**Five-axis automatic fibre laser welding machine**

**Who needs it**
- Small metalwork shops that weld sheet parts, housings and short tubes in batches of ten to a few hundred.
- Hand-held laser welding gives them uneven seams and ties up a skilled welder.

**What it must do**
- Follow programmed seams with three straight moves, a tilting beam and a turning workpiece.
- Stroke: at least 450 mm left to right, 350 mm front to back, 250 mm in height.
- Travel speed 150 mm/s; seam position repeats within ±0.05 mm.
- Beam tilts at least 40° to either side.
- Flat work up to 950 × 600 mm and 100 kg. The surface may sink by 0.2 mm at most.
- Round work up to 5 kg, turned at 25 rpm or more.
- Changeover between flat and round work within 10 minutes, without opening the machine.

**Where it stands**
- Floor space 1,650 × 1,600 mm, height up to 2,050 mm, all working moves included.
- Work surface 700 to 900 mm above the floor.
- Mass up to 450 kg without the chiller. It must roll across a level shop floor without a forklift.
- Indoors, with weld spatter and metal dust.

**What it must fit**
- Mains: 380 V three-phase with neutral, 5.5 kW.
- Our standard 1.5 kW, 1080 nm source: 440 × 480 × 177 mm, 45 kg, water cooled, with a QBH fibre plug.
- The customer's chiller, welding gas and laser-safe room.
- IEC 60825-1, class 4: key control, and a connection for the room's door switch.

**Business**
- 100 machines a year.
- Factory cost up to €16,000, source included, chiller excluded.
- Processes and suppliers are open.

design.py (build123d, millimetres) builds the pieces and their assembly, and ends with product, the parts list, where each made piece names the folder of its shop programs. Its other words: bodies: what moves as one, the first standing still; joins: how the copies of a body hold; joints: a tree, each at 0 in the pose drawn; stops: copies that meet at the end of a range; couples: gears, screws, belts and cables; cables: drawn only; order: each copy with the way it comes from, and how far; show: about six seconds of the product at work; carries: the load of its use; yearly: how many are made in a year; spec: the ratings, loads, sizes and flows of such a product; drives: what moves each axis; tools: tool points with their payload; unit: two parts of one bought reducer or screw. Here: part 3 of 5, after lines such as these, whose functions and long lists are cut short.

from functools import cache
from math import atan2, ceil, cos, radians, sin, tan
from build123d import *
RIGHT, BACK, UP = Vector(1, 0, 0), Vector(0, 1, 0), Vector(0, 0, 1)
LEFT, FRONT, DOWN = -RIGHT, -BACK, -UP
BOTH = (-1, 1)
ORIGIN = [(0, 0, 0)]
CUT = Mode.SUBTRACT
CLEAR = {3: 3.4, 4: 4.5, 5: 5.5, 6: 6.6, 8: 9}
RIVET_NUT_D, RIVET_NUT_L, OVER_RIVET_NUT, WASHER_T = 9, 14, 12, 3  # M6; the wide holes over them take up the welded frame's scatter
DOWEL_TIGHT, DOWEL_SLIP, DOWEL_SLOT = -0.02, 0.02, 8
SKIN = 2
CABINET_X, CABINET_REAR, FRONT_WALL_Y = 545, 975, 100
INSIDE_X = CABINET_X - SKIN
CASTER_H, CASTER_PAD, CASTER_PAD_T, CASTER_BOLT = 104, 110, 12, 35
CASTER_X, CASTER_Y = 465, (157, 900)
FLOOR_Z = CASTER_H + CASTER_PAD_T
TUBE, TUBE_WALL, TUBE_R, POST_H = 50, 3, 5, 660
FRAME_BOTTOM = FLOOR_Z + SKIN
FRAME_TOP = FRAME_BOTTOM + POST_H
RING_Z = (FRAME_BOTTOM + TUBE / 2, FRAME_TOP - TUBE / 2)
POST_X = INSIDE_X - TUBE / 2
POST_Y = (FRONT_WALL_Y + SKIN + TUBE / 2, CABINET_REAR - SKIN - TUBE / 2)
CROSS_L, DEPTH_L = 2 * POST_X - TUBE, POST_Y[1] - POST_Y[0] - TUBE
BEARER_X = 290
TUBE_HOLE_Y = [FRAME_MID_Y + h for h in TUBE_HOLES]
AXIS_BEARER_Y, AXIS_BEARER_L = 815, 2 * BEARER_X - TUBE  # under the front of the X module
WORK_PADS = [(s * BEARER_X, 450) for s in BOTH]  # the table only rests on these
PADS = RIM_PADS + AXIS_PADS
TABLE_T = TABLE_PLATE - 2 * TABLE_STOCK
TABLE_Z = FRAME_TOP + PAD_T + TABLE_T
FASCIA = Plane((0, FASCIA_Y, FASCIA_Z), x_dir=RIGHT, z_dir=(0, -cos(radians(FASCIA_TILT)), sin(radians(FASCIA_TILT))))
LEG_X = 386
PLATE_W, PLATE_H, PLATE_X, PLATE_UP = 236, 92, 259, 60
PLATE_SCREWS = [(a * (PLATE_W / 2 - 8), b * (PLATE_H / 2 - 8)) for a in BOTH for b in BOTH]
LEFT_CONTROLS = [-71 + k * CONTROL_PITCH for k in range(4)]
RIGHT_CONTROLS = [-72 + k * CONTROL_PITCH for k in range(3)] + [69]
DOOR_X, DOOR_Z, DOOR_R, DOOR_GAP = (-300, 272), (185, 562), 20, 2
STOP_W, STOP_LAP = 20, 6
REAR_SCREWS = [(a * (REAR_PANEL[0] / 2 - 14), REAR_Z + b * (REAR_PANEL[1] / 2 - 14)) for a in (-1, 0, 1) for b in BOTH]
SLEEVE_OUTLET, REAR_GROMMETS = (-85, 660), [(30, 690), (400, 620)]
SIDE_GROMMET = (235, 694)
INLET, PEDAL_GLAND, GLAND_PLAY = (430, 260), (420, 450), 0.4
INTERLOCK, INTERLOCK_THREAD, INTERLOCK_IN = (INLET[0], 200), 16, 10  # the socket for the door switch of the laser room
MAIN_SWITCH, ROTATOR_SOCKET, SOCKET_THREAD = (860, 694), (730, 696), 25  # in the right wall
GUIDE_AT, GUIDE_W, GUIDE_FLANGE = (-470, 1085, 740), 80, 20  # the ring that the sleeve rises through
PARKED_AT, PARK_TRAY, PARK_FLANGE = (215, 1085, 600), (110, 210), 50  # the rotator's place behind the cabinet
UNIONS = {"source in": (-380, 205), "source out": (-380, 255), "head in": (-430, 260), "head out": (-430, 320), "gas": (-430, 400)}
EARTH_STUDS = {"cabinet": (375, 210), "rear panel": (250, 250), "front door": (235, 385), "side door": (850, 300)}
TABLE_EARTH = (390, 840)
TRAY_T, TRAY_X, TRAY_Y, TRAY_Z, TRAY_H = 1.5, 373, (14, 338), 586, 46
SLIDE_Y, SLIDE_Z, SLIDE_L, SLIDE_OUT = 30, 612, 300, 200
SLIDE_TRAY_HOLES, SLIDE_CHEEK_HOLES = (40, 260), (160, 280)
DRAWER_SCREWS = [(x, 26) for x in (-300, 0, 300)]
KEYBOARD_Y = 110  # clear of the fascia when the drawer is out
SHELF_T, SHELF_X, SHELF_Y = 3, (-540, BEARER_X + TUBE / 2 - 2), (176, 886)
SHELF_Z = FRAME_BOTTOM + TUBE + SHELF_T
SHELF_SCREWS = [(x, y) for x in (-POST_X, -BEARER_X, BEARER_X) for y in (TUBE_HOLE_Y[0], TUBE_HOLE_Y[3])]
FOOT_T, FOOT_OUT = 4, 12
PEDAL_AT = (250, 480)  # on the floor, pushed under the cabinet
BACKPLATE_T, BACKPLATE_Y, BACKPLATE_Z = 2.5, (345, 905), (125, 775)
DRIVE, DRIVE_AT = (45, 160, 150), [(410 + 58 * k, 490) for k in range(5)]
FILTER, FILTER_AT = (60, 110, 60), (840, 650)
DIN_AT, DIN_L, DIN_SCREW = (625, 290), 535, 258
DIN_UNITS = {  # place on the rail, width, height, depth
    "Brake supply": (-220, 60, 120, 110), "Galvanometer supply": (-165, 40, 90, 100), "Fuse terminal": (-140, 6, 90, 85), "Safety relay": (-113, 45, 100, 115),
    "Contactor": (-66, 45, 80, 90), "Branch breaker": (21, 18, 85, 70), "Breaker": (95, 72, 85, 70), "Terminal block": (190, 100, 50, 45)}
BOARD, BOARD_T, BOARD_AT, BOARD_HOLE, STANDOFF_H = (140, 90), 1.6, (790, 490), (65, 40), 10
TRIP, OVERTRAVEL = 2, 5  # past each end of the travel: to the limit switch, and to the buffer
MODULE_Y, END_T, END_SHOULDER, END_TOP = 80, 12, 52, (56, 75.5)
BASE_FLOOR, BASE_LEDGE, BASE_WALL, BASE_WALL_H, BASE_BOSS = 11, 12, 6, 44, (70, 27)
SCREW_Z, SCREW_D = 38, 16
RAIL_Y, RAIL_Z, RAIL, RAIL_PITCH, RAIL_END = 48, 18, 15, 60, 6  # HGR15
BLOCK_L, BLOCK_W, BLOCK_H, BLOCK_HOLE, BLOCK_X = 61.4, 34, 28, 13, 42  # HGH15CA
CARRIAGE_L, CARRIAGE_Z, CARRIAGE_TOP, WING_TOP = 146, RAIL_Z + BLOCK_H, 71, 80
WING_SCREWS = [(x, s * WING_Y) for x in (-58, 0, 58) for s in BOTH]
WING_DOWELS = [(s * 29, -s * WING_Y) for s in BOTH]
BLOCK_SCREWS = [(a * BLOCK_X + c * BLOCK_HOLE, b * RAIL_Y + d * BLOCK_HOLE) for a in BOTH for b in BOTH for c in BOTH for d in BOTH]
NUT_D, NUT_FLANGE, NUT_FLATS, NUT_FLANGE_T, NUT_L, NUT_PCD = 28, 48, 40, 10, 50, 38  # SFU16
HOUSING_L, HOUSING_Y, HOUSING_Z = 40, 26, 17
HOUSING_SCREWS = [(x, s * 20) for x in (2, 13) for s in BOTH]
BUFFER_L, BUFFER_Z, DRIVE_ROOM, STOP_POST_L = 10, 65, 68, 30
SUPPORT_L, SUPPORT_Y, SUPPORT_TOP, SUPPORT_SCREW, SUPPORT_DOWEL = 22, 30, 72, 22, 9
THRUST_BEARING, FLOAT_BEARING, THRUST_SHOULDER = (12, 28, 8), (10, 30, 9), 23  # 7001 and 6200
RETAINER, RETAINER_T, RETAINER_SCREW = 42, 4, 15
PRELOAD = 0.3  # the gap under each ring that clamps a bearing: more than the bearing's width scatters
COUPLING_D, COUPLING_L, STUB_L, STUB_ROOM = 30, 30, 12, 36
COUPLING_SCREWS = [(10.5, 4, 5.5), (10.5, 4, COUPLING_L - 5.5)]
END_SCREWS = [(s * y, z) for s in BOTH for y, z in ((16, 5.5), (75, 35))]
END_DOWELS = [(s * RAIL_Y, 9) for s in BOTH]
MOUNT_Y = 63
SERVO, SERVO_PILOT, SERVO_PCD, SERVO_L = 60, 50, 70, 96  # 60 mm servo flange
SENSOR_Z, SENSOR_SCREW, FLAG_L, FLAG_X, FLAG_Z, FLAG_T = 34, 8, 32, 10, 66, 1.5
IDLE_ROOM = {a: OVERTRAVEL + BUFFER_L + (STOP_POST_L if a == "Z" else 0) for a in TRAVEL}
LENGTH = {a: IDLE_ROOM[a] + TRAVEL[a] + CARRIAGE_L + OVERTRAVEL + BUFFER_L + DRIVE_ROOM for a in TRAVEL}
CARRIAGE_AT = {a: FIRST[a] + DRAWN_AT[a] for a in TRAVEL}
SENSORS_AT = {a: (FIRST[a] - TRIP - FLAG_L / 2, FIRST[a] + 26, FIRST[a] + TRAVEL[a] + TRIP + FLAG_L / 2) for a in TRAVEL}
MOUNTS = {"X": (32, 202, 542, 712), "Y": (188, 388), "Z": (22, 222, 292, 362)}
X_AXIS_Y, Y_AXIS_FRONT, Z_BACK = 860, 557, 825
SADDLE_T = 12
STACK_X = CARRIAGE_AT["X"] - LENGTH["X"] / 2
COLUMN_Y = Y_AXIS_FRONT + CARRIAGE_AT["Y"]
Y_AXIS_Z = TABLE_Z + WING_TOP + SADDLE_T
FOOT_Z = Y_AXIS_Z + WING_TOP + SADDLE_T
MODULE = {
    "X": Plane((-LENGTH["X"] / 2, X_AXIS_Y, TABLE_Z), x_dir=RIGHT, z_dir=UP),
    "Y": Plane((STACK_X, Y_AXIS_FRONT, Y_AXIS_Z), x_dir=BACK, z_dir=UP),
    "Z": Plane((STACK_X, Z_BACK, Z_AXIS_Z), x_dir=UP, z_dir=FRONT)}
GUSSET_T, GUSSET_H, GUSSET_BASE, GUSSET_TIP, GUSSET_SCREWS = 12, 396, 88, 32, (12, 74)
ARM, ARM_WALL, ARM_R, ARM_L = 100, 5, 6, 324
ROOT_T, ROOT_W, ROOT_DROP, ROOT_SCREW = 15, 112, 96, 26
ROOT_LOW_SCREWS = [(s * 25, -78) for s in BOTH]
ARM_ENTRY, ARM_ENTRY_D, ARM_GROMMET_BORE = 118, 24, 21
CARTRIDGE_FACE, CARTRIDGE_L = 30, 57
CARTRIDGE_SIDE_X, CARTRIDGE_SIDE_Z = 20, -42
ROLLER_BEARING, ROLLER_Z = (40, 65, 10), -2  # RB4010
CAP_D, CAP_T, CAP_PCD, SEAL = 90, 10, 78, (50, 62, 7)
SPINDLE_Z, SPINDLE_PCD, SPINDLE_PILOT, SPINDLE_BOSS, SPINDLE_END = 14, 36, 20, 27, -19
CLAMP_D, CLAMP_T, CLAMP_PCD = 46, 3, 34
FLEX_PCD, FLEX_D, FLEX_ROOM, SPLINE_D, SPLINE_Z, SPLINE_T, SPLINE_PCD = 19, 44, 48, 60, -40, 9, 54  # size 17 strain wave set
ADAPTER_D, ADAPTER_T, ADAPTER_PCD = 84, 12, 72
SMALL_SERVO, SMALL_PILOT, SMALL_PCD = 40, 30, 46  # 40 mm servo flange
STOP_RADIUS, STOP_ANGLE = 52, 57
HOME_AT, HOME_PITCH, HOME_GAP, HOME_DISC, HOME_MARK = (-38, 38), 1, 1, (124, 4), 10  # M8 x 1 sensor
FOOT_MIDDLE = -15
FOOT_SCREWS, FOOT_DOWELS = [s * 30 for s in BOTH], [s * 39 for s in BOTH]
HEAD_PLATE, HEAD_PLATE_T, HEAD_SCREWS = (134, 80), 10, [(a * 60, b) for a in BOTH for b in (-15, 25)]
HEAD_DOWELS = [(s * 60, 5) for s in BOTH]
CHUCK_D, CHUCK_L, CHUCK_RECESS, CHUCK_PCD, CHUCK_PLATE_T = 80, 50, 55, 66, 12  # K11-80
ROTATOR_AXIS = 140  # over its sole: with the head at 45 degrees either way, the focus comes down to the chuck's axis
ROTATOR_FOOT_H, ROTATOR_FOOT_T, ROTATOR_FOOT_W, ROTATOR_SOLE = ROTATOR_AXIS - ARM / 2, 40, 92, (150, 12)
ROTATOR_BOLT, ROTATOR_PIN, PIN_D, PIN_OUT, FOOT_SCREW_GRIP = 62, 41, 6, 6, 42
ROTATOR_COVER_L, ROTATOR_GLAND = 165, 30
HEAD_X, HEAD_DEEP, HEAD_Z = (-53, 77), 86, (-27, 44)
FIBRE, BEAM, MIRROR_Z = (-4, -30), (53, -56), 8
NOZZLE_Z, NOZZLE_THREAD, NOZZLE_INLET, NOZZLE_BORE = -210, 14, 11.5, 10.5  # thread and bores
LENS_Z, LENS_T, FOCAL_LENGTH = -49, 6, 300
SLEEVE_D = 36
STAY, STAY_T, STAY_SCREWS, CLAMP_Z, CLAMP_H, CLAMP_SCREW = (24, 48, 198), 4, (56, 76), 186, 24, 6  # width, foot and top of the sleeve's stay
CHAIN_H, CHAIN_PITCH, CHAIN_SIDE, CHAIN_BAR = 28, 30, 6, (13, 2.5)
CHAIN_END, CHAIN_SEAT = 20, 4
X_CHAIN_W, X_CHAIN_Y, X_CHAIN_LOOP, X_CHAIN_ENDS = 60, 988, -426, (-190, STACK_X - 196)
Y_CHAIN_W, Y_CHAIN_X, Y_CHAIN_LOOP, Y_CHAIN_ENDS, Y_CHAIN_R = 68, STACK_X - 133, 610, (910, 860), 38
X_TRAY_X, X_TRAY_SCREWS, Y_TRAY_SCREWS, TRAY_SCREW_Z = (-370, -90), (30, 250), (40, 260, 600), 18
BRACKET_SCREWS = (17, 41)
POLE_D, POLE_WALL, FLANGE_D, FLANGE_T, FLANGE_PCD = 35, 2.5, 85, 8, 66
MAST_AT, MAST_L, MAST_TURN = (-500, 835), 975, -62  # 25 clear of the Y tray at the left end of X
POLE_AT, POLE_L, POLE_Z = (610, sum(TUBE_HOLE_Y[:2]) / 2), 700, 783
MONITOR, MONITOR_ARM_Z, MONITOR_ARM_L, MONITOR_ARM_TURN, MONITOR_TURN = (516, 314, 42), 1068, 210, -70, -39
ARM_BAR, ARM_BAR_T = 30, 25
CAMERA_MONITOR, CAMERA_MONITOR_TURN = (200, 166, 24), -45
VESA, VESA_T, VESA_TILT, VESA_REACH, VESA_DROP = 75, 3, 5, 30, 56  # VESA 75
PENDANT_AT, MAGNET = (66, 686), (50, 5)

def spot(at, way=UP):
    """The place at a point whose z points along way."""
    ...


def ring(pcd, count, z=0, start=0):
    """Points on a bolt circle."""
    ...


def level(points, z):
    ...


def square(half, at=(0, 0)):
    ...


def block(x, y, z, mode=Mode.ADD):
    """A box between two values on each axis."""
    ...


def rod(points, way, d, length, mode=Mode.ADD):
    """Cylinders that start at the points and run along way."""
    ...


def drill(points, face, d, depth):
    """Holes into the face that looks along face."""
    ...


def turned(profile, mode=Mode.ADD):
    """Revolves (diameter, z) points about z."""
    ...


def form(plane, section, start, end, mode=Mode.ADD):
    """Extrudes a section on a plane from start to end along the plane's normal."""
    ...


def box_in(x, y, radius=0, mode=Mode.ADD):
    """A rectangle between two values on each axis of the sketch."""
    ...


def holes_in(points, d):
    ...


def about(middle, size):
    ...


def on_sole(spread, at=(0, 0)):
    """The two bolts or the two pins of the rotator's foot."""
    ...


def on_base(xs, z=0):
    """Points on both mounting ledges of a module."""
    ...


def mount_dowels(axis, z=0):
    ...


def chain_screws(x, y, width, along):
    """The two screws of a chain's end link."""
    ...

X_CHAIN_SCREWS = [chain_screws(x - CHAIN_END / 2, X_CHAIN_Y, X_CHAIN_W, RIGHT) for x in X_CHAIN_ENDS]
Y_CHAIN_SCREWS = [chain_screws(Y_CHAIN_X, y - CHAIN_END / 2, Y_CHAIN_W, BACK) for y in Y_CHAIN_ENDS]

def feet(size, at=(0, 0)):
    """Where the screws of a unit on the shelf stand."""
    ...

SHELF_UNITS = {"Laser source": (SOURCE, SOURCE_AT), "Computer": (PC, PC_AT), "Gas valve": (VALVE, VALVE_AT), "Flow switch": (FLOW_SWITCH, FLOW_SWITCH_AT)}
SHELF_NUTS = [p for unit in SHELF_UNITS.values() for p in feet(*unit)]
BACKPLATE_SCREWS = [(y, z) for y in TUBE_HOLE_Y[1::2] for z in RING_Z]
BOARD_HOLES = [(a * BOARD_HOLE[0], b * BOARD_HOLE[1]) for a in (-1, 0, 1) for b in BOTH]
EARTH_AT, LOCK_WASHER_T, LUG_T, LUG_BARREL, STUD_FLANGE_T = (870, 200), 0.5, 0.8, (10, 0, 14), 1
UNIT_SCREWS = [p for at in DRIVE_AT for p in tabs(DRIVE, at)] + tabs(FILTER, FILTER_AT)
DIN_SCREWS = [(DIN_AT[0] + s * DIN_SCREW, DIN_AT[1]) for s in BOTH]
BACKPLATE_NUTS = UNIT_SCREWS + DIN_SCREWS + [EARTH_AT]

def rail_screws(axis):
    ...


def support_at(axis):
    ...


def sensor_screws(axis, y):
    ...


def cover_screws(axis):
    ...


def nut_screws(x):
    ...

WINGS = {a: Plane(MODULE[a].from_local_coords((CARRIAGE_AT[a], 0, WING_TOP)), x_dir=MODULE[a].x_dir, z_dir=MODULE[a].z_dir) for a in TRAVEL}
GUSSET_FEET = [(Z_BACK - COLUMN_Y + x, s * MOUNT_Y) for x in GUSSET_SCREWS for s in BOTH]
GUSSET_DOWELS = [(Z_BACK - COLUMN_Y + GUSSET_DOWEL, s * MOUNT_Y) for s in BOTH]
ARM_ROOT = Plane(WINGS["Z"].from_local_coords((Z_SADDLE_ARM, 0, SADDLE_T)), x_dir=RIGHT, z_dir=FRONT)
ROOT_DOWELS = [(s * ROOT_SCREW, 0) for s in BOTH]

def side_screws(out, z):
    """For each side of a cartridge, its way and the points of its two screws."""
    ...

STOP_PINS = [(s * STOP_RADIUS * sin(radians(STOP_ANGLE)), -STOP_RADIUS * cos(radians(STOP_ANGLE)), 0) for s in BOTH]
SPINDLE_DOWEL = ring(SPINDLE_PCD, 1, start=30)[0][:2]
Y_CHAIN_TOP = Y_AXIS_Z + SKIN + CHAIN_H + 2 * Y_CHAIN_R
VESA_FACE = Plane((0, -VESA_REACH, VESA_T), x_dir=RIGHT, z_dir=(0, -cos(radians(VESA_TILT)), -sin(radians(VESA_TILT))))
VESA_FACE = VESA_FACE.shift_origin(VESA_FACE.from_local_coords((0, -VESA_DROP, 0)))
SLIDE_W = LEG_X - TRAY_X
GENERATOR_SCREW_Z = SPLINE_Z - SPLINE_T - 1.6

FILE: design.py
def make_tube_plug():
    inside = ARM - 2 * ARM_WALL
    with BuildPart() as plug:
        with BuildSketch():
            RectangleRounded(ARM, ARM, ARM_R)
        extrude(amount=-4)
        for side, start, end in ((inside - 3, 0, 14), *[(inside, z, z + 1) for z in (4, 8, 12)]):  # neck and barbs, as they lie in the tube
            with BuildSketch(Plane.XY.offset(start)):
                RectangleRounded(side, side, 4)
                RectangleRounded(inside - 7, inside - 7, 2, mode=CUT)
            extrude(amount=end - start)
    return plug.part


def at_height(point, z):
    return [(*point, z)]


def make_head_body():
    """Mirror chamber, with the housings of both galvanometers."""
    (left, right), (low, high) = HEAD_X, HEAD_Z
    with BuildPart() as body:
        with BuildSketch(Plane.XY.offset(low)):
            Polygon((left, 0), (left, 16 - HEAD_DEEP), (left + 16, -HEAD_DEEP), (right, -HEAD_DEEP), (right, 0), align=None)
        extrude(amount=high - low)
        block((left - 10, left), (-48, 0), (low + 1, high - 9))
        block((left - 16, left), (-44, 0), (low + 6, high - 14))
        block((-29, 29), (-74, -14), (low - 18, low))
        block((-26, 26), (-70, -18), (low - 28, low))
        for z in (low - 7, low - 13):  # cooling ribs
            block((-29, 29), (-74, -73), about(z, 2), CUT)
        drill([(left - 16, y, z) for y in (-39, -9) for z in (low + 11, high - 19)], LEFT, 4, 1.5)
        block((-24, right - 4), (4 - HEAD_DEEP, -12), (low + 4, high - 4), CUT)
        drill(at_height(FIBRE, high) + at_height(BEAM, high) + at_height(BEAM, low + 4), UP, 24, 4)
        drill([(left - 12, FIBRE[1], MIRROR_Z)], LEFT, 22, 42)
        drill([(FIBRE[0], BEAM[1], low + 4)], UP, 22, 28)
        drill([(x, 0, z) for x, z in HEAD_SCREWS], BACK, 5, 9)
        locating, squaring = HEAD_DOWELS  # a hole and a slot
        drill([(locating[0], 0, locating[1])], BACK, 4 + DOWEL_SLIP, 7)
        with BuildSketch(Plane.XZ), Locations(squaring):
            SlotOverall(DOWEL_SLOT, 4 + DOWEL_SLIP)
        extrude(amount=7, mode=CUT)
    return body.part


DISPLAY_AT, DISPLAY = (-2, 10), (38, 21)
HEAD_KEYS = [(33, 20), (48, 20), (61, 11), (33, 0), (48, 0)]


def make_head_cover():
    with BuildPart() as cover:
        block((-30, HEAD_X[1]), (-HEAD_DEEP - 5, -HEAD_DEEP), (HEAD_Z[0] + 4, HEAD_Z[1] - 6))
        block(about(DISPLAY_AT[0], DISPLAY[0]), (-HEAD_DEEP - 5, -HEAD_DEEP - 3), about(DISPLAY_AT[1], DISPLAY[1]), CUT)
        drill([(x, -HEAD_DEEP - 5, z) for x in (-25, HEAD_X[1] - 5) for z in (HEAD_Z[0] + 9, HEAD_Z[1] - 11)], FRONT, 4, 1.5)
    return cover.part


def make_head_display():
    with BuildPart() as display:
        block(about(0, DISPLAY[0]), (-2, 0), about(0, DISPLAY[1]))
    return display.part


def make_head_key():
    with BuildPart() as key:
        rod(ORIGIN, FRONT, 6, 2)
    return key.part


COLLIMATOR_TOP, SOCKET_TOP, TUBE_TOP = 84, 130, 120
COLLIMATOR_REAR = FIBRE[1] + 23
SOCKET_SCREW = (-17, 0, 38)
STAY_HOLES = [(FIBRE[0], COLLIMATOR_REAR, z) for z in STAY_SCREWS]


def make_collimator():
    with BuildPart() as barrel:
        with BuildSketch(Plane.XY.offset(HEAD_Z[1])):
            with Locations(FIBRE):
                RectangleRounded(43, 46, 4)
        extrude(amount=COLLIMATOR_TOP - HEAD_Z[1])
        drill(at_height(FIBRE, COLLIMATOR_TOP), UP, 26, COLLIMATOR_TOP - HEAD_Z[1])
        rod([(FIBRE[0] - 21, FIBRE[1] + y, COLLIMATOR_TOP - 8) for y in (-10, 10)], LEFT, 11, 12)
        drill(STAY_HOLES, BACK, 4, 8)
    return barrel.part


def make_window_drawer():
    with BuildPart() as drawer:
        block((-14, 14), (-4, 0), (-8, 8))
        rod([(s * 9, -4, 0) for s in BOTH], FRONT, 6, 4)
    return drawer.part


def make_fibre_socket():
    with BuildPart() as collar:
        turned([(20, 0), (34, 0), (34, 16), (30, 18), (30, 28), (34, 30), (34, SOCKET_TOP - COLLIMATOR_TOP), (20, SOCKET_TOP - COLLIMATOR_TOP)])
        drill([SOCKET_SCREW], LEFT, 4, 8)
    return collar.part


PLUG_TOP, PLUG_INLET, PLUG_OUTLET = 40, (-14, 0, 32), (-20, 0, 7)


def make_fibre_plug():
    """QBH, with the two nipples of its water jacket."""
    with BuildPart() as plug:
        turned([(0, -40), (19.95, -40), (19.95, 0), (26, 0), (26, 25), (14, PLUG_TOP), (0, PLUG_TOP)])
        rod([PLUG_INLET], DOWN, 7, 16)
        rod([PLUG_OUTLET], RIGHT, 7, 10)
    return plug.part


CLAMP_HOLES = [(0, COLLIMATOR_REAR - FIBRE[1], s * CLAMP_SCREW) for s in BOTH]


def make_sleeve_clamp():
    """A lined band that is drawn tight round the sleeve, on a foot with two threads."""
    with BuildPart() as clamp:
        with BuildSketch():
            Circle(SLEEVE_D / 2 + 2)
            box_in(about(0, 16), (0, CLAMP_HOLES[0][1]))
            holes_in([(0, 0)], SLEEVE_D)
        extrude(amount=CLAMP_H / 2, both=True)
        drill(CLAMP_HOLES, BACK, 4, 6)
    return clamp.part


def make_camera_tube():
    with BuildPart() as tube:
        with BuildSketch():
            RectangleRounded(33, 33, 3)
            holes_in([(0, 0)], 25.4)
        extrude(amount=TUBE_TOP - HEAD_Z[1])
    return tube.part


CAMERA_H = 57


def make_camera_ring():
    """C mount."""
    with BuildPart() as mount:
        turned([(18, -5), (25.4, -5), (25.4, 0), (37, 0), (37, 14), (18, 14)])
    return mount.part


def make_camera():
    with BuildPart() as camera:
        with BuildSketch(Plane.XY.offset(14)):
            RectangleRounded(45, 45, 4)
        extrude(amount=CAMERA_H - 14)
        rod([(s * 10, 0, CAMERA_H) for s in BOTH], UP, 10, 12)
    return camera.part


def make_focus_barrel():
    """From the head's underside down to the nozzle's thread."""
    low = HEAD_Z[0]
    with BuildPart() as barrel:
        with BuildSketch():
            RectangleRounded(44, 46, 6)
        extrude(amount=-73)
        with BuildSketch():  # flange of the lens holder
            RectangleRounded(48, 50, 7)
        extrude(amount=-16)
        with BuildSketch(Plane.XY.offset(-30)):  # seam over the window's holder
            RectangleRounded(44, 46, 6)
            RectangleRounded(42, 44, 5, mode=CUT)
        extrude(amount=-1, mode=CUT)
        rod([(0, -25, -8)], FRONT, 12, 2)
        turned([(0, -73), (44, -73), (26, -88), (24, -88), (20, -146), (22, -146), (22, -152), (0, -152)])
        turned([(0, 0), (30, 0), (30, -62), (18, -88), (NOZZLE_THREAD, -140), (NOZZLE_THREAD, -152), (0, -152)], CUT)
        drill([(22, 6, -58 - low)], RIGHT, 8, 6)
        rod([(21, -4, -66)], RIGHT, 10, 10)
    return barrel.part


def make_nozzle():
    """Its bore passes the cone of a 12 mm beam at the widest wobble, 5 mm."""
    length, collar = HEAD_Z[0] - 152 - NOZZLE_Z, NOZZLE_THREAD + 2
    with BuildPart() as nozzle:
        turned([(NOZZLE_INLET, 8), (NOZZLE_THREAD, 8), (NOZZLE_THREAD, 0), (collar, 0), (collar, -8), (NOZZLE_BORE + 1, -length), (NOZZLE_BORE, -length)])
    return nozzle.part


def make_galvanometer():
    """Motor and scan mirror; the mirror's middle is the origin."""
    with BuildPart() as scanner:
        rod([(0, 0, -55)], UP, 22, 38)
        rod([(0, 0, -17)], UP, 4, 9)
        block((-8, 8), (-1, 1), (-9, 10))
    return scanner.part


def make_dichroic_mirror():
    """A plate at 45 degrees on its holder."""
    with BuildPart() as splitter:
        with BuildSketch(Plane.XZ):
            Rectangle(36, 3, rotation=-45)
        extrude(amount=14, both=True)
        block((-16, 16), (14, -12 - BEAM[1]), (-16, 16))
    return splitter.part


def make_disc(d, thick):
    with BuildPart() as disc:
        rod(ORIGIN, UP, d, thick)
    return disc.part


GOOSENECK = [(10, 0, 0), (40, 0, -2), (84, -2, 7), (116, -6, 34), (122, -10, 69), (109, -14, 96), (84, -18, 105), (51, -22, 90), (30, -25, 51), (20, -26, 8), (17, -26, -56)]
LAMP_WAY = Vector(-0.15, 0, -1).normalized()


def make_lamp_stud():
    with BuildPart() as stud:
        rod([(-5, 0, 0)], RIGHT, 8, 5)
        rod(ORIGIN, RIGHT, 14, GOOSENECK[0][0])
    return stud.part


def make_gooseneck():
    with BuildPart() as neck:
        with BuildLine() as path:
            Spline(*GOOSENECK, tangents=(RIGHT, LAMP_WAY))
        with BuildSketch(Plane.YZ.offset(GOOSENECK[0][0])):
            Circle(5)
        sweep(path=path.line)
    return neck.part


def make_spot_lamp():
    with BuildPart() as lamp:
        turned([(0, 0), (14, 0), (30, 8), (34, 16), (34, 40), (24, 60), (20, 60), (20, 58), (0, 58)])
    return lamp.part


def make_chain_end(width, length):
    """The end link of an energy chain with the links next to it, which never bend; the chain leaves toward -x."""
    joints = [-CHAIN_END - k * CHAIN_PITCH for k in range((length - CHAIN_END) // CHAIN_PITCH)]
    with BuildSketch() as side:
        box_in((-length, 0), (0, CHAIN_H))
        with Locations(*[(x, z) for x in joints for z in (0, CHAIN_H)]):
            Rectangle(2, 14, mode=CUT)
    with BuildSketch() as bars:
        with Locations(*[(x - CHAIN_PITCH / 2, z) for x in joints for z in (CHAIN_BAR[1], CHAIN_H - CHAIN_BAR[1])]):
            Rectangle(*CHAIN_BAR)
        box_in((-CHAIN_END, 0), (0, CHAIN_SEAT))
    with BuildPart() as chain:
        form(Plane.XZ, bars.sketch, 1 - width / 2, width / 2 - 1)
        form(Plane.XZ, side.sketch, -width / 2, CHAIN_SIDE - width / 2)
        form(Plane.XZ, side.sketch, width / 2 - CHAIN_SIDE, width / 2)
        drill(chain_screws(-CHAIN_END / 2, 0, width, RIGHT), DOWN, CLEAR[4], CHAIN_SEAT)
    return chain.part


def make_monitor(size, bezel):
    """z = 0 is the VESA face."""
    width, high, deep = size
    with BuildPart() as monitor:
        with BuildSketch():
            RectangleRounded(0.6 * width, 0.7 * high, 12)
        extrude(amount=deep / 2)
        with BuildSketch(Plane.XY.offset(deep / 2)):
            RectangleRounded(width, high, 5)
        extrude(amount=deep / 2)
        block(about(0, width - 2 * bezel), (bezel + 6 - high / 2, high / 2 - bezel), (deep - 3, deep), CUT)
        rod([((k - 2.5) * 14 + (width > 300) * 170, 10 - high / 2, deep) for k in range(6)], UP, 6, 1)
        drill(level(square(VESA / 2), 0), DOWN, 4, 9)
    return monitor.part


def make_screen(size, bezel):
    width, high, deep = size
    with BuildPart() as screen:
        block(about(0, width - 2 * bezel - 3), (bezel + 7.5 - high / 2, high / 2 - bezel - 1.5), (deep - 3, deep - 1))
    return screen.part


def make_pendant():
    """z = 0 is its magnetic back."""
    with BuildPart() as pendant:
        with BuildSketch():
            RectangleRounded(66, 138, 14)
        extrude(amount=44)
        fillet(pendant.edges().group_by(Axis.Z)[-1], 6)
        rod([(0, -34, 44)], UP, 56, 14)
        rod([(0, -50, 58)], UP, 10, 14)
        rod([(s * 16, 14, 44) for s in BOTH], UP, 16, 14)
        rod([(0, 46, 44)], UP, 14, 12)
        rod([(0, 46, 56)], UP, 26, 12)
        drill(ORIGIN, DOWN, MAGNET[0] + 0.2, MAGNET[1])
    return pendant.part


# ================================================================ where each copy goes, and in which order
PLACES, BODIES, JOINS, EARTHS = {}, {"frame": []}, [], {}


class Bench:
    """Steps of assembly in one frame of reference; new copies belong to its body."""

    def __init__(self, frame=Plane.XY, body="frame", steps=None):
        self.frame = frame.location if isinstance(frame, Plane) else frame
        self.body, self.steps = body, [] if steps is None else steps

    def at(self, frame=Plane.XY, body=None):
        """The same steps, seen from another frame or for another body."""
        return Bench(self.frame * (frame.location if isinstance(frame, Plane) else frame), body or self.body, self.steps)

    def aside(self):
        return Bench(self.frame, self.body)

    def point(self, at):
        return [round(v, 3) for v in (self.frame * Pos(Vector(at))).position]

    def way(self, way):
        return [round(v, 4) for v in (Rotation(self.frame.orientation) * Pos(Vector(way))).position]

    def copy(self, piece, place=Plane.XY, body=None):
        PLACES.setdefault(piece, []).append(self.frame * (place.location if isinstance(place, Plane) else place))
        BODIES.setdefault(body or self.body, []).append(name := f"{piece}-{len(PLACES[piece])}")
        return name

    def step(self, names, way, travel):
        """way is where they come from, or a list of moves from their place outward."""
        move = {"path": [self.way(w) for w in way]} if isinstance(way, list) else {"from": self.way(way), "travel": travel}
        self.steps.append({"put": names, **move})
        return names

    def put(self, piece, places=(Plane.XY,), way=UP, travel=40):
        return self.step([self.copy(piece, p) for p in places], way, travel)

    def screw(self, piece, points, way, travel=25):
        return self.put(piece, [spot(p, way) for p in points], way, travel)

    def mount(self, name, group, way, travel=60):
        self.steps.append({"group": name, "steps": group.steps})
        self.step(["@" + name], way, travel)


def join(kind, firsts, seconds):
    """Each first copy to the second one beside it, or to the only one."""
    JOINS.extend([a, b, kind] for a, b in zip(firsts, seconds * len(firsts) if len(seconds) == 1 else seconds))


def across(x):
    """A sheet drawn in (y, z) whose lower face lies at x."""
    return Plane.YZ.offset(x)


def facing(y):
    """A sheet drawn in (x, z) whose lower face lies at y, and whose upper face looks forward."""
    return Plane.XZ.offset(-y)


def earth(bench, name, place, sheet=None):
    """A lug under a screw, or on a stud that is welded to a sheet before it is painted; its seat is masked."""
    site, seat = bench.at(place), STUD_FLANGE_T if sheet else 0
    if sheet:
        join("weld", site.put("Earth stud"), sheet)
    site.put("Lock washer", [Pos(0, 0, seat)])
    EARTHS[name], = site.put("Earth lug", [Pos(0, 0, seat + LOCK_WASHER_T)])
    site.screw("Nut M4" if sheet else "Button screw M4x6", [(0, 0, seat + LOCK_WASHER_T + LUG_T)], UP)


def on_rear_wall(points, inside=False):
    return [(x, CABINET_REAR - SKIN * inside, z) for x, z in points]

def weld_cabinet(shop):
    """MIG welds; the skins are stitched to the frame, and the seams that show are dressed.

    The table's pads are welded while screwed to a jig plate, which keeps them on their holes, and are then milled to one plane."""
    floor = shop.put("Floor", [Pos(0, 0, FLOOR_Z)])
    join("weld", shop.put("Caster pad", [Pos(s * CASTER_X, y, CASTER_H) for s in BOTH for y in CASTER_Y], DOWN), floor)
    posts = shop.put("Post", [Pos(s * POST_X, y, FRAME_BOTTOM) for y in POST_Y for s in BOTH])
    join("weld", posts, floor)
    rings = []
    for z in RING_Z:
        cross = shop.put("Cross tube", [Plane((-CROSS_L / 2, y, z), x_dir=inward, z_dir=RIGHT) for y, inward in zip(POST_Y, (BACK, FRONT))], UP, FRAME_TOP - z + TUBE)
        depth = shop.put("Depth tube", [Plane((x, POST_Y[1] - TUBE / 2, z), x_dir=RIGHT, z_dir=FRONT) for x in (-POST_X, POST_X, -BEARER_X, BEARER_X)], UP, FRAME_TOP - z + TUBE)
        join("weld", [cross[0], cross[0], cross[1], cross[1]], posts)
        join("weld", depth[:2] * 2, posts)
        join("weld", depth[2:] * 2, [cross[0], cross[0], cross[1], cross[1]])
        rings.append((cross, depth))
    (low_cross, low_depth), (cross, depth) = rings
    bearer = shop.put("Axis bearer", [Plane((-AXIS_BEARER_L / 2, AXIS_BEARER_Y, RING_Z[1]), x_dir=DOWN, z_dir=RIGHT)], UP, 2 * TUBE)
    join("weld", bearer * 2, depth[2:])
    under = [depth[0], depth[0], depth[1], depth[1], *cross, *cross, *depth[2:], *bearer, cross[1], *depth[2:]]
    join("weld", shop.put("Table pad", [Pos(x, y, FRAME_TOP) for x, y in PADS + WORK_PADS]), under)
    wall = shop.put("Front wall", [facing(FRONT_WALL_Y + SKIN)], FRONT)
    join("weld", wall, low_cross[:1])
    stops = [Pos(sum(DOOR_X) / 2, FRONT_WALL_Y + 2 * SKIN, z + s * (STOP_W / 2 - STOP_LAP)) * Rot(X=90) for z, s in zip(DOOR_Z, BOTH)]
    join("weld", shop.put("Door stop", stops, BACK), wall)
    cheeks = shop.put("Cheek", [across(-LEG_X - SKIN), across(LEG_X)], FRONT, 300)
    for piece in (wall, floor, cross[:1]):
        join("weld", cheeks, piece)
    sides = shop.put("Left wall", [across(-CABINET_X)], LEFT) + shop.put("Right wall", [across(INSIDE_X)], RIGHT)
    join("weld", sides * 2, posts)
    group = shop.aside()
    rear = group.put("Rear wall", [facing(CABINET_REAR)], BACK)
    join("press", group.screw("Clinch nut M5", on_rear_wall(REAR_SCREWS, True), FRONT), rear)
    earth(group, "cabinet", facing(CABINET_REAR - SKIN).location * Pos(EARTH_STUDS["cabinet"]), rear)
    join("weld", group.put("Sleeve guide", [Pos(GUIDE_AT)], BACK), rear)
    park = group.aside().at(Pos(PARKED_AT))
    tray = park.put("Rotator tray")
    join("press", park.screw("Clinch nut M6", level(on_sole(ROTATOR_BOLT), -SKIN), DOWN), tray)
    group.mount("rotator tray", park, BACK)
    join("weld", tray, rear)
    shop.mount("rear wall", group, BACK)
    join("weld", rear * 2, [low_cross[1], cross[1]])
    legs = shop.put("Left leg face", way=FRONT, travel=120) + shop.put("Right leg face", way=FRONT, travel=120)
    join("weld", legs * 2, cheeks + sides)
    fascia = shop.put("Fascia", way=FASCIA.z_dir, travel=120)
    join("weld", sides + legs, fascia)
    join("crimp", shop.put("Rivet nut", [Pos(*at, SHELF_Z - SHELF_T) for at in SHELF_SCREWS], [UP * 80, LEFT * 900]), [low_depth[k] for k in (0, 0, 2, 2, 3, 3)])
    join("crimp", shop.screw("Rivet nut", [(BEARER_X + TUBE / 2, y, z) for y, z in BACKPLATE_SCREWS], RIGHT, 16), [low_depth[3], depth[3]] * 2)
    join("crimp", shop.screw("Rivet nut", [(INSIDE_X, y, RING_Z[1]) for y in TUBE_HOLE_Y[:2]], RIGHT), depth[1:2])


def fit_cabinet(shop):
    """Casters, services, shelf and what stands on it."""
    for x, y in [(s * CASTER_X, y) for s in BOTH for y in CASTER_Y]:
        caster = shop.at(Pos(x, y, CASTER_H))
        caster.step([caster.copy(piece) for piece in ("Caster", "Caster wheel", "Caster jack")], DOWN, 20)
        caster.screw("Cap screw M8x16", level(square(CASTER_BOLT), -5), DOWN, 20)
    shop.screw("Grommet", on_rear_wall(REAR_GROMMETS, True), BACK)
    shop.screw("Grommet", [(INSIDE_X, *SIDE_GROMMET)], RIGHT)
    shop.screw("Grommet", [Vector(GUIDE_AT) + DOWN * SKIN], UP)
    for piece, nut, points in (("Sleeve gland", "Lock nut M50", [SLEEVE_OUTLET]), ("Mains gland", "Lock nut M25", [INLET]), ("Hose union", "Lock nut M25", UNIONS.values()),
                               ("Interlock socket", "Lock nut M16", [INTERLOCK])):
        shop.screw(piece, on_rear_wall(points), BACK, 60)
        shop.screw(nut, on_rear_wall(points, True), FRONT, 70)
    for piece, nut, at in (("Main switch", "Ring nut M22", MAIN_SWITCH), ("Rotator socket", "Lock nut M25", ROTATOR_SOCKET)):
        shop.put(piece, [across(CABINET_X).location * Pos(at)], RIGHT, 60)
        shop.screw(nut, [(INSIDE_X, *at)], LEFT, 70)
    shop.put("Main switch block", [across(CABINET_X).location * Pos(MAIN_SWITCH)], LEFT, 60)
    shop.screw("Lead gland", [(*PEDAL_GLAND, FLOOR_Z)], DOWN)
    shop.screw("Lock nut M16", [(*PEDAL_GLAND, FRAME_BOTTOM)], UP)
    shelf = shop.at(Pos(0, 0, SHELF_Z))
    group = shelf.aside()
    plate = group.put("Shelf")
    join("press", group.screw("Clinch nut M6", level(SHELF_NUTS, -SHELF_T), DOWN), plate)
    shelf.mount("shelf", group, [UP * 70, LEFT * 900])
    for piece, z in (("Washer M6", 0), ("Button screw M6x20", WASHER_T)):
        shelf.put(piece, [Pos(*at, z) for at in SHELF_SCREWS], [UP * 80, LEFT * 900])
    for piece, (size, at) in SHELF_UNITS.items():
        shelf.put(piece, [Pos(*at)], UP, 650)
        shelf.screw("Button screw M6x12", level(feet(size, at), FOOT_T), UP)
    shop.put("Pedal", [Pos(PEDAL_AT)], FRONT, 650)


def build_cartridge(bench, axis, fixed, turning, motor):
    """Strain wave drive of B or A; the bench's z is the output's way."""
    bench = bench.at(body=fixed)
    housing = bench.put("Rotary housing")
    bench.put(f"{axis} circular spline", travel=60)
    bench.screw("Cap screw M3x16", ring(SPLINE_PCD, 12, SPLINE_Z, 15), UP, 60)
    bench.put("Home sensor", [Pos(*HOME_AT)])
    bench.put("Nut M8x1", [Pos(*HOME_AT)])
    if axis == "B":
        join("press", bench.put("Dowel 6x20", [Pos(p) * Pos(0, 0, -11) for p in STOP_PINS]), housing)
    shaft, seat = bench.aside().at(body=turning), ROLLER_Z - ROLLER_BEARING[2]
    spindle = shaft.put("Spindle")
    races = shaft.step([shaft.copy("Roller bearing inner ring", Pos(0, 0, seat)), shaft.copy("Roller bearing outer ring", Pos(0, 0, seat), fixed)], DOWN, 30)
    join("press", races[:1], spindle)
    shaft.put("Clamp ring", [Pos(0, 0, seat - CLAMP_T)], DOWN)
    shaft.screw("Cap screw M3x8, thread lock", ring(CLAMP_PCD, 6, seat - CLAMP_T, 30), DOWN)
    join("press", shaft.put("Dowel 4x12", [Pos(*SPINDLE_DOWEL, SPINDLE_Z - 6)]), spindle)
    shaft.put(f"{axis} flexspline", way=DOWN)
    shaft.screw("Cap screw M5x12, thread lock", ring(FLEX_PCD, 6, SPINDLE_END - 5), DOWN, 45)
    bench.mount(f"{axis} spindle", shaft, UP)
    cap = bench.put("Seal cap")
    bench.screw("Cap screw M4x12", ring(CAP_PCD, 6, CAP_T - 4.5), UP)
    join("press", bench.put("Lip seal", [Pos(0, 0, CAP_T - SEAL[2])]), cap)
    drive, flange = bench.aside(), -CARTRIDGE_L - ADAPTER_T
    drive.put("Motor adapter", [Pos(0, 0, -CARTRIDGE_L)])
    servo = drive.at(Pos(0, 0, flange))
    parts = [f"{motor} stator", f"{motor} encoder"] + [f"{motor} brake"] * (axis == "B")
    servo.step([servo.copy(p) for p in parts] + [servo.copy(f"{motor} rotor", body=f"{axis} rotor")], DOWN, 40)
    servo.screw("Cap screw M4x12", ring(SMALL_PCD, 4, -5, 45), DOWN)
    rotor = drive.at(body=f"{axis} rotor")
    rotor.put(f"{axis} wave generator")
    rotor.screw("Set screw M3x5, thread lock", [(8.5, 0, GENERATOR_SCREW_Z)], RIGHT)
    bench.mount(f"{axis} motor", drive, DOWN)
    bench.screw("Cap screw M4x20", ring(ADAPTER_PCD, 4, flange, 45), DOWN)


def screw_in_cartridge(bench):
    for way, points in side_screws(ARM / 2, CARTRIDGE_SIDE_Z):
        bench.screw("Sunk screw M5x12", points, way)


ROTATOR = Plane(Vector(PARKED_AT) + (FOOT_MIDDLE, 0, ROTATOR_AXIS), x_dir=FRONT, z_dir=LEFT)


def fit_rotator(shop):
    """The A axis waits on its tray behind the cabinet. For round work its two bolts are taken out and it is pinned and bolted to the table
    at ROTATOR_SEAT, chuck to the left."""
    unit = Bench(ROTATOR)
    build_cartridge(unit, "A", "frame", "chuck", "A servo")
    end = -CARTRIDGE_FACE - ROTATOR_COVER_L
    cover = unit.put("Rotator cover", [Pos(0, 0, end)], DOWN, 130)
    screw_in_cartridge(unit)
    unit.screw("Lead gland", [(0, -ARM / 2, end + ROTATOR_GLAND)], FRONT)
    unit.put("Lock nut M16", [spot((0, ARM_WALL - ARM / 2, end + ROTATOR_GLAND), BACK)], [BACK * 10, DOWN * 60])
    join("press", unit.put("Tube plug", [Pos(0, 0, end)], DOWN), cover)
    sole = unit.at(Pos(0, -ROTATOR_AXIS, FOOT_MIDDLE))
    group = sole.aside()
    foot = group.put("Rotator foot")
    join("press", group.screw("Dowel 5x16", [(x, ROTATOR_FOOT_H - 8, 0) for x in FOOT_DOWELS], BACK), foot)
    for piece, s in zip(("Dowel 6x20", "Diamond pin"), BOTH):
        join("press", group.put(piece, [Plane((s * ROTATOR_PIN, -PIN_OUT, 0), x_dir=RIGHT, z_dir=BACK)], FRONT), foot)
    sole.mount("rotator foot", group, FRONT)
    sole.screw("Cap screw M6x50", [(x, ROTATOR_FOOT_H - FOOT_SCREW_GRIP, 0) for x in FOOT_SCREWS], FRONT, 110)
    chuck = unit.at(Pos(0, 0, SPINDLE_Z), "chuck")
    chuck.put("Chuck plate")
    chuck.screw("Cap screw M5x12, thread lock", ring(SPINDLE_PCD, 6, 4), UP)
    chuck.put("Chuck", [Pos(0, 0, CHUCK_PLATE_T)])
    chuck.screw("Cap screw M6x50", ring(CHUCK_PCD, 3, CHUCK_PLATE_T + CHUCK_L - 10, 30), UP, 60)
    shop.mount("rotator", unit, [UP * 10, BACK * 200])
    shop.screw("Cap screw M6x20", level(on_sole(ROTATOR_BOLT, PARKED_AT), PARKED_AT[2] + ROTATOR_SOLE[1]), UP, 60)
    shop.put("Rotator plug", [across(CABINET_X).location * Pos(ROTATOR_SOCKET)], RIGHT)


BACKPLATE = across(BEARER_X + TUBE / 2 + BACKPLATE_T)


def fit_electrics(shop):
    group = Bench(BACKPLATE)
    plate = group.put("Electrical plate", [Pos(0, 0, -BACKPLATE_T)])
    join("press", group.put("Standoff", [Pos(*BOARD_AT, -BACKPLATE_T) * Pos(p) for p in BOARD_HOLES], DOWN), plate)
    join("press", group.screw("Clinch nut M4", level(BACKPLATE_NUTS, -BACKPLATE_T), DOWN), plate)
    board = group.at(Pos(*BOARD_AT, STANDOFF_H - BACKPLATE_T))
    board.put("I/O board")
    board.screw("Button screw M3x6", level(BOARD_HOLES, BOARD_T), UP)
    group.put("Servo drive", [Pos(*at) for at in DRIVE_AT])
    group.put("Mains filter", [Pos(*FILTER_AT)])
    group.screw("Cap screw M4x10", level(UNIT_SCREWS, FOOT_T), UP)
    rail = group.put("DIN rail", [Pos(*DIN_AT)])
    group.screw("Button screw M4x6", level(DIN_SCREWS, 1), UP)
    earth(group, "plate", Pos(EARTH_AT))
    for name, (place, width, *_) in DIN_UNITS.items():
        for k in range(2 if name in ("Contactor", "Branch breaker") else 1):
            join("snap", group.put(name, [Pos(DIN_AT[0] + place + k * (width + 5), DIN_AT[1])]), rail)
    shop.mount("electrics", group, [RIGHT * 10, UP * 700])
    for z, way in zip(RING_Z, (BACK, FRONT)):
        for piece, out in (("Washer M6", 0), ("Button screw M6x20", WASHER_T)):
            shop.at(BACKPLATE).put(piece, [Pos(*at, out) for at in BACKPLATE_SCREWS if at[1] == z], [UP * 160, way * 170, UP * 120])


def control_at(side, k):
    return FASCIA.location * Pos(side * PLATE_X + (RIGHT_CONTROLS if side > 0 else LEFT_CONTROLS)[k], PLATE_UP, SKIN)


CONTROLS = {-1: ("Key switch", "Yellow button", "Green button", "Green button"), 1: ("Green button", "Green button", "Green button", "Stop button")}


def fit_controls(shop):
    for side, name in zip(BOTH, ("Left", "Right")):
        group = Bench()
        group.put(f"{name} button plate", [FASCIA.location * Pos(side * PLATE_X, PLATE_UP)], FASCIA.z_dir)
        for k, piece in enumerate(CONTROLS[side]):
            control = group.at(control_at(side, k))
            if piece == "Stop button":
                control.put("Stop ring")
            front = control.at(Pos(0, 0, 1 if piece == "Stop button" else 0))
            front.step([front.copy(piece)] + ([] if piece == "Key switch" else [front.copy(f"{piece} cap")]), UP, 60)
            control.screw("Ring nut M22", [(0, 0, -SKIN)], DOWN, 60)
        shop.mount(f"{name.lower()} controls", group, FASCIA.z_dir)
        plate = shop.at(FASCIA).at(Pos(side * PLATE_X, PLATE_UP))
        plate.screw("Button screw M4x10", level(PLATE_SCREWS, SKIN), UP)
        plate.screw("Nut M4", level(PLATE_SCREWS, -SKIN), DOWN, 12)


def fit_drawer(shop):
    tray = shop.at(body="drawer")
    for s in BOTH:
        slide = shop.at(Pos(s * TRAY_X, SLIDE_Y, SLIDE_Z) * Rot(Y=0 if s > 0 else 180))
        slide.step([slide.copy("Slide channel"), slide.copy("Slide runner", body="drawer")], LEFT, 30)
        slide.screw("Button screw M4x6", [(SLIDE_W + SKIN, y, 0) for y in SLIDE_CHEEK_HOLES], RIGHT, 12)
    group = tray.aside()
    pan = group.put("Drawer tray", [Pos(0, 0, TRAY_Z)])
    group.put("Drawer front", way=FRONT, travel=60)
    group.screw("Button screw M4x10", level(DRAWER_SCREWS, TRAY_Z - SKIN), DOWN)
    group.screw("Nut M4", level(DRAWER_SCREWS, TRAY_Z + TRAY_T), UP)
    join("rests", group.put("Keyboard", [Pos(0, KEYBOARD_Y, TRAY_Z + TRAY_T)]), pan)
    shop.mount("drawer", group, FRONT, 400)
    for s in BOTH:
        tray.screw("Button screw M4x6", [(s * (TRAY_X - TRAY_T), SLIDE_Y + y, SLIDE_Z) for y in SLIDE_TRAY_HOLES], LEFT * s, 12)


def along_screw(x):
    """A frame on a module's base whose z runs toward the motor and whose y is up."""
    return Plane((x, 0, 0), x_dir=BACK, z_dir=RIGHT).location


def build_module(shop, axis, fixed, moving):
    """One linear axis, built on the bench and then screwed to what carries it."""
    length, support, rotor = LENGTH[axis], support_at(axis), f"{axis} screw"
    bench = Bench(MODULE[axis], fixed)
    slide, spin = bench.at(Pos(CARRIAGE_AT[axis]), moving), bench.at(along_screw(0) * Pos(0, SCREW_Z), rotor)
    base = bench.put(f"{axis} base")
    bench.put(f"{axis} rail", [Pos(0, s * RAIL_Y, RAIL_Z) for s in BOTH])
    bench.screw("Cap screw M4x20", [(x, s * RAIL_Y, RAIL_Z + RAIL - 5.3) for x in rail_screws(axis) for s in BOTH], UP)
    for a, way in zip(BOTH, (LEFT, RIGHT)):
        slide.put("Rail block", [Pos(a * BLOCK_X, s * RAIL_Y, RAIL_Z) for s in BOTH], way, length)
    join("press", bench.put("Dowel 4x12", [Pos(support + SUPPORT_L / 2, s * SUPPORT_DOWEL, BASE_FLOOR - 6) for s in BOTH]), base)
    for x, way in ((6, LEFT), (length - 6, RIGHT)):
        join("press", bench.screw("Dowel 4x12", [(x, y, z) for y, z in END_DOWELS], way), base)
    holder = bench.at(along_screw(support))
    bench.put("Bearing block", [along_screw(support)])
    bench.screw("Cap screw M6x16, thread lock", [(support + SUPPORT_L / 2, s * SUPPORT_SCREW, 6.5) for s in BOTH], DOWN)
    face = SUPPORT_L + PRELOAD
    for k in (2, 1):
        place = Pos(0, SCREW_Z, face - k * THRUST_BEARING[2])
        holder.step([holder.copy("Thrust bearing inner ring", place, rotor), holder.copy("Thrust bearing outer ring", place)], UP, 30)
    holder.put("Bearing retainer", [Pos(0, SCREW_Z, face)])
    holder.screw("Cap screw M4x12", level(square(RETAINER_SCREW, (0, SCREW_Z)), face + RETAINER_T), UP)
    group = slide.aside()
    screw = spin.copy(f"{axis} ball screw")
    group.step([screw, group.copy(f"{axis} ball nut")], UP, 40)
    group.put("Nut housing", way=RIGHT, travel=length)
    group.screw("Cap screw M5x20", nut_screws(-HOUSING_L / 2 - NUT_FLANGE_T), LEFT)
    bench.mount(f"{axis} screw", group, [LEFT * 60, UP * 80])
    holder.screw("Buffer", [(0, BUFFER_Z, 0)], DOWN)
    spin.put("Screw lock nut", [Pos(0, 0, support + face)])
    coupling = spin.put("Coupling", [Pos(0, 0, length - 2 - COUPLING_L)])
    carriage = slide.put("Carriage")
    slide.screw("Cap screw M4x10", level(BLOCK_SCREWS, CARRIAGE_Z + 6), UP, 40)
    slide.screw("Cap screw M5x16", level(HOUSING_SCREWS, CARRIAGE_TOP - 5.5), UP)
    join("press", slide.put("Dowel 5x16", [Pos(x, y, WING_TOP - 8) for x, y in WING_DOWELS]), carriage)
    idle, motor = bench.at(along_screw(0) * Rot(Y=180)), bench.at(along_screw(length))
    for end, piece in ((idle, "Idle plate"), (motor, "Motor plate")):
        end.put(piece)
        end.screw("Cap screw M4x16", level(END_SCREWS, END_T - 4.5), UP)
    if axis == "Z":
        idle.screw("Stop post", [(0, BUFFER_Z, 0)], DOWN, 10)
    idle.screw("Buffer", [(0, BUFFER_Z, OVERTRAVEL + BUFFER_L - IDLE_ROOM[axis])], DOWN, 8)
    place = Pos(0, SCREW_Z, END_T - FLOAT_BEARING[2])
    join("press", idle.step([idle.copy("Float bearing inner ring", place, rotor), idle.copy("Float bearing outer ring", place)], UP, 30)[:1], [screw])
    spin.put("E-clip", [Pos(0, 0, -END_T - 1)], LEFT, 20)
    servo, kind = motor.at(Pos(0, SCREW_Z, END_T) * Rot(X=180) * Rot(Z=90 * (axis == "Z"))), "Z servo" if axis == "Z" else "Table servo"
    parts = [f"{kind} stator", f"{kind} encoder"] + [f"{kind} brake"] * (axis == "Z")
    shaft = servo.copy(f"{kind} rotor", body=rotor)
    servo.step([servo.copy(p) for p in parts] + [shaft], DOWN, 40)
    servo.screw("Cap screw M5x16", ring(SERVO_PCD, 4, -7, 45), DOWN)
    hubs = spin.at(Pos(0, 0, length - 2 - COUPLING_L))
    hubs.screw("Cap screw M3x12", COUPLING_SCREWS, BACK, 40)
    join("clamp", coupling * 2, [screw, shaft])
    bench.put("Limit sensor", [Pos(x, MODULE_Y, SENSOR_Z) for x in SENSORS_AT[axis]], BACK)
    bench.screw("Cap screw M3x16", sensor_screws(axis, MODULE_Y + 7), BACK)
    slide.put("Sensor flag", way=BACK)
    slide.screw("Button screw M3x6, thread lock", [(s * FLAG_X, MODULE_Y + FLAG_T, FLAG_Z) for s in BOTH], BACK)
    site = shop.at(MODULE[axis], fixed)
    site.mount(f"{axis} module", bench, [UP * 9, RIGHT * 20, UP * 100] if axis == "Z" else UP, 100)
    site.screw("Cap screw M6x20", on_base(MOUNTS[axis], BASE_LEDGE), UP, 80)
    site.put(f"{axis} cover", way=RIGHT, travel=length + 2 * END_T + SERVO_L)
    site.screw("Button screw M3x6, thread lock", cover_screws(axis), UP)


def pin_module(shop, axis, body, carriers):
    """The two dowels that square a module on what carries it."""
    join("press", shop.at(MODULE[axis], body).put("Dowel 5x16", [Pos(p) for p in mount_dowels(axis, -8)]), carriers)


def screw_to_wings(bench):
    bench.screw("Cap screw M5x16", level(WING_SCREWS, SADDLE_T - 6), UP)


B_FACE = ARM_ROOT.offset(ROOT_T + ARM_L + CARTRIDGE_FACE)
HEAD = Plane(B_FACE.offset(SPINDLE_Z + HEAD_PLATE_T).origin)


def fit_axes(shop):
    group = shop.aside()
    table = group.put("Table", [Pos(0, 0, TABLE_Z)])
    earth(group, "table", Pos(*TABLE_EARTH, TABLE_Z - TABLE_T) * Rot(X=180))
    shop.mount("table", group, UP)
    shop.screw("Sunk screw M8x20", level(PADS, TABLE_Z), UP)
    pin_module(shop, "X", "frame", table)
    build_module(shop, "X", "frame", "X slide")
    wings = shop.at(WINGS["X"], "X slide")
    saddle = wings.put("X saddle")
    screw_to_wings(wings)
    pin_module(shop, "Y", "X slide", saddle)
    build_module(shop, "Y", "X slide", "Y slide")
    column = Bench(WINGS["Y"], "Y slide")
    foot = column.put("Column foot")
    join("press", column.put("Dowel 5x16", [Pos(x, y, SADDLE_T - 8) for x, y in GUSSET_DOWELS]), foot)
    gussets = column.put("Column gusset", [Plane((Z_BACK - COLUMN_Y, s * MOUNT_Y + GUSSET_T / 2, SADDLE_T), x_dir=RIGHT, z_dir=FRONT) for s in BOTH])
    column.screw("Cap screw M5x16", level(GUSSET_FEET, 5.5), DOWN)
    shop.mount("column", column, UP)
    screw_to_wings(shop.at(WINGS["Y"], "Y slide"))
    pin_module(shop, "Z", "Y slide", gussets)
    build_module(shop, "Z", "Y slide", "Z slide")
    arm = Bench(ARM_ROOT, "Z slide")
    root = arm.put("Arm root")
    join("weld", arm.put("Arm tube", [Pos(0, 0, ROOT_T)]), root)
    arm.screw("Arm grommet", [(0, ARM_WALL - ARM / 2, ROOT_T + ARM_ENTRY)], FRONT)
    plate = arm.aside()
    saddle = plate.step([Bench(WINGS["Z"], "Z slide").copy("Z saddle")], DOWN, 40)
    join("press", plate.put("Dowel 5x16", [Pos(x, y, -8) for x, y in ROOT_DOWELS]), saddle)
    arm.mount("Z saddle", plate, DOWN)
    arm.screw("Cap screw M6x20", level(square(ROOT_SCREW), 6.5 - SADDLE_T), DOWN)
    arm.screw("Cap screw M6x20", level(ROOT_LOW_SCREWS, ROOT_T - 4), UP)
    shop.mount("arm", arm, FRONT)
    screw_to_wings(shop.at(WINGS["Z"], "Z slide"))
    cartridge, site = Bench(B_FACE), shop.at(B_FACE, "Z slide")
    build_cartridge(cartridge, "B", "Z slide", "head", "B servo")
    site.mount("B cartridge", cartridge, UP, 160)
    screw_in_cartridge(site)
    flange = site.at(Pos(0, 0, SPINDLE_Z), "head")
    plate = flange.put("Head plate")
    flange.screw("Cap screw M5x12, thread lock", ring(SPINDLE_PCD, 6, 4), UP)
    join("press", flange.put("Dowel 6x20", [Pos(0, -STOP_RADIUS, -11)]), plate)
    join("press", flange.put("Dowel 4x12", [Pos(x, y, HEAD_PLATE_T - 6) for x, y in HEAD_DOWELS]), plate)


LAMP_AT = (BEAM[0] + 22, BEAM[1] + 6, -58)


def fit_head(shop):
    head, low, high = shop.at(HEAD, "head"), *HEAD_Z
    fibre, beam = (lambda z: Pos(*FIBRE, z)), (lambda z: Pos(*BEAM, z))
    parts = [("Head body", Pos()), ("Head cover", Pos()), ("Head display", Pos(DISPLAY_AT[0], -HEAD_DEEP - 3, DISPLAY_AT[1])),
             *[("Head key", Pos(x, -HEAD_DEEP - 5, z)) for x, z in HEAD_KEYS],
             ("Collimator", Pos()), ("Collimating lens", fibre(high + 20)), ("Window drawer", Pos(0, -23) * fibre(high + 20)), ("Fibre socket", fibre(COLLIMATOR_TOP)),
             ("Galvanometer", fibre(MIRROR_Z) * Rot(Y=90) * Rot(Z=-45)), ("Galvanometer", Pos(FIBRE[0], BEAM[1], MIRROR_Z) * Rot(Z=-45)), ("Dichroic mirror", beam(MIRROR_Z)),
             ("Camera tube", beam(high)), ("Focus barrel", beam(low)), ("Focus lens", beam(LENS_Z)), ("Protective window", beam(low - 58)), ("Window drawer", Pos(0, -23) * beam(low - 57))]
    head.step([head.copy(*part) for part in parts], FRONT, 60)
    head.screw("Cap screw M5x16", [(x, HEAD_PLATE_T, z) for x, z in HEAD_SCREWS], BACK)
    head.put("Nozzle", [beam(low - 152)], DOWN)
    head.step([head.copy(piece, beam(TUBE_TOP)) for piece in ("Camera ring", "Camera")], UP, 30)
    head.put("Fibre plug", [fibre(SOCKET_TOP)], UP, 60)
    head.at(fibre(COLLIMATOR_TOP)).screw("Set screw M4x6", [Vector(SOCKET_SCREW) + RIGHT * 1.025], LEFT)
    head.put("Sleeve stay", [Pos(FIBRE[0], 0, 0) * facing(COLLIMATOR_REAR + STAY_T).location])
    head.screw("Button screw M4x10, thread lock", [Vector(p) + BACK * STAY_T for p in STAY_HOLES], BACK, 11)
    clamp = head.at(fibre(CLAMP_Z))
    clamp.put("Sleeve clamp")
    clamp.screw("Button screw M4x8, thread lock", [Vector(p) + BACK * STAY_T for p in CLAMP_HOLES], BACK)
    lamp = head.at(Pos(LAMP_AT))
    lamp.step([lamp.copy("Lamp stud"), lamp.copy("Gooseneck"), lamp.copy("Spot lamp", spot(GOOSENECK[-1], LAMP_WAY))], RIGHT, 40)


def fit_tray(bench, name, z, nuts, way):
    group = bench.aside()
    tray = group.put(name, [Pos(0, 0, z)])
    join("press", group.screw("Clinch nut M4", [p + UP * z for p in nuts], DOWN), tray)
    bench.mount(name, group, way)


def fit_chains(shop):
    carriage, column = shop.at(body="X slide"), shop.at(body="Y slide")
    wall = STACK_X - MODULE_Y - SKIN
    fit_tray(shop, "X tray", TABLE_Z, X_CHAIN_SCREWS[0][1:], BACK)
    shop.screw("Button screw M4x8, thread lock", [(x - LENGTH["X"] / 2, X_AXIS_Y + MODULE_Y + SKIN, TABLE_Z + TRAY_SCREW_Z) for x in X_TRAY_SCREWS], BACK, 12)
    fit_tray(carriage, "Y tray", Y_AXIS_Z, X_CHAIN_SCREWS[1] + Y_CHAIN_SCREWS[0], LEFT)
    carriage.screw("Button screw M4x8, thread lock", [(wall, Y_AXIS_FRONT + y, Y_AXIS_Z + TRAY_SCREW_Z) for y in Y_TRAY_SCREWS], LEFT, 12)
    for bench, x, z, screws in zip((shop, carriage), X_CHAIN_ENDS, (TABLE_Z + SKIN, Y_AXIS_Z + SKIN), X_CHAIN_SCREWS):
        bench.put("X chain end", [Pos(x, X_CHAIN_Y, z)])
        bench.screw("Button screw M4x10, thread lock", [p + UP * (z + CHAIN_SEAT) for p in screws], UP)
    carriage.put("Y chain end", [Pos(Y_CHAIN_X, Y_CHAIN_ENDS[0], Y_AXIS_Z + SKIN) * Rot(Z=90)])
    carriage.screw("Button screw M4x10, thread lock", [p + UP * (Y_AXIS_Z + SKIN + CHAIN_SEAT) for p in Y_CHAIN_SCREWS[0]], UP)
    tow = column.aside()
    bracket = tow.put("Chain bracket", [Pos(0, 0, FOOT_Z)])
    join("press", tow.screw("Clinch nut M4", [p + UP * (Y_CHAIN_TOP + SKIN) for p in Y_CHAIN_SCREWS[1]], UP), bracket)
    tow.put("Y chain end", [Pos(Y_CHAIN_X, Y_CHAIN_ENDS[1], Y_CHAIN_TOP) * Rot(Z=90) * Rot(X=180)], DOWN)
    tow.screw("Button screw M4x10, thread lock", [p + UP * (Y_CHAIN_TOP - CHAIN_SEAT) for p in Y_CHAIN_SCREWS[1]], DOWN)
    column.mount("chain bracket", tow, LEFT, 120)
    column.screw("Button screw M4x10, thread lock", [(wall, COLUMN_Y + y, FOOT_Z - SADDLE_T / 2) for y in BRACKET_SCREWS], LEFT, 12)


MAST_TOP = TABLE_Z + FLANGE_T + MAST_L
POLE_TOP = POLE_Z + 2 * FLANGE_T + POLE_L
MONITOR_ARM = Pos(*POLE_AT, MONITOR_ARM_Z) * Rot(Z=MONITOR_ARM_TURN)
MONITOR_PIVOT = Pos((MONITOR_ARM * Pos(MONITOR_ARM_L, 0, ARM_BAR_T + VESA_T)).position) * Rot(Z=MONITOR_TURN) * Rot(Y=180)
CAMERA_PIVOT = Pos(*POLE_AT, POLE_TOP) * Rot(Z=CAMERA_MONITOR_TURN)
SCREENS = {"Monitor": MONITOR_PIVOT * VESA_FACE.location * Rot(Z=180), "Camera monitor": CAMERA_PIVOT * VESA_FACE.location}
PENDANT = across(CABINET_X).location * Pos(*PENDANT_AT)
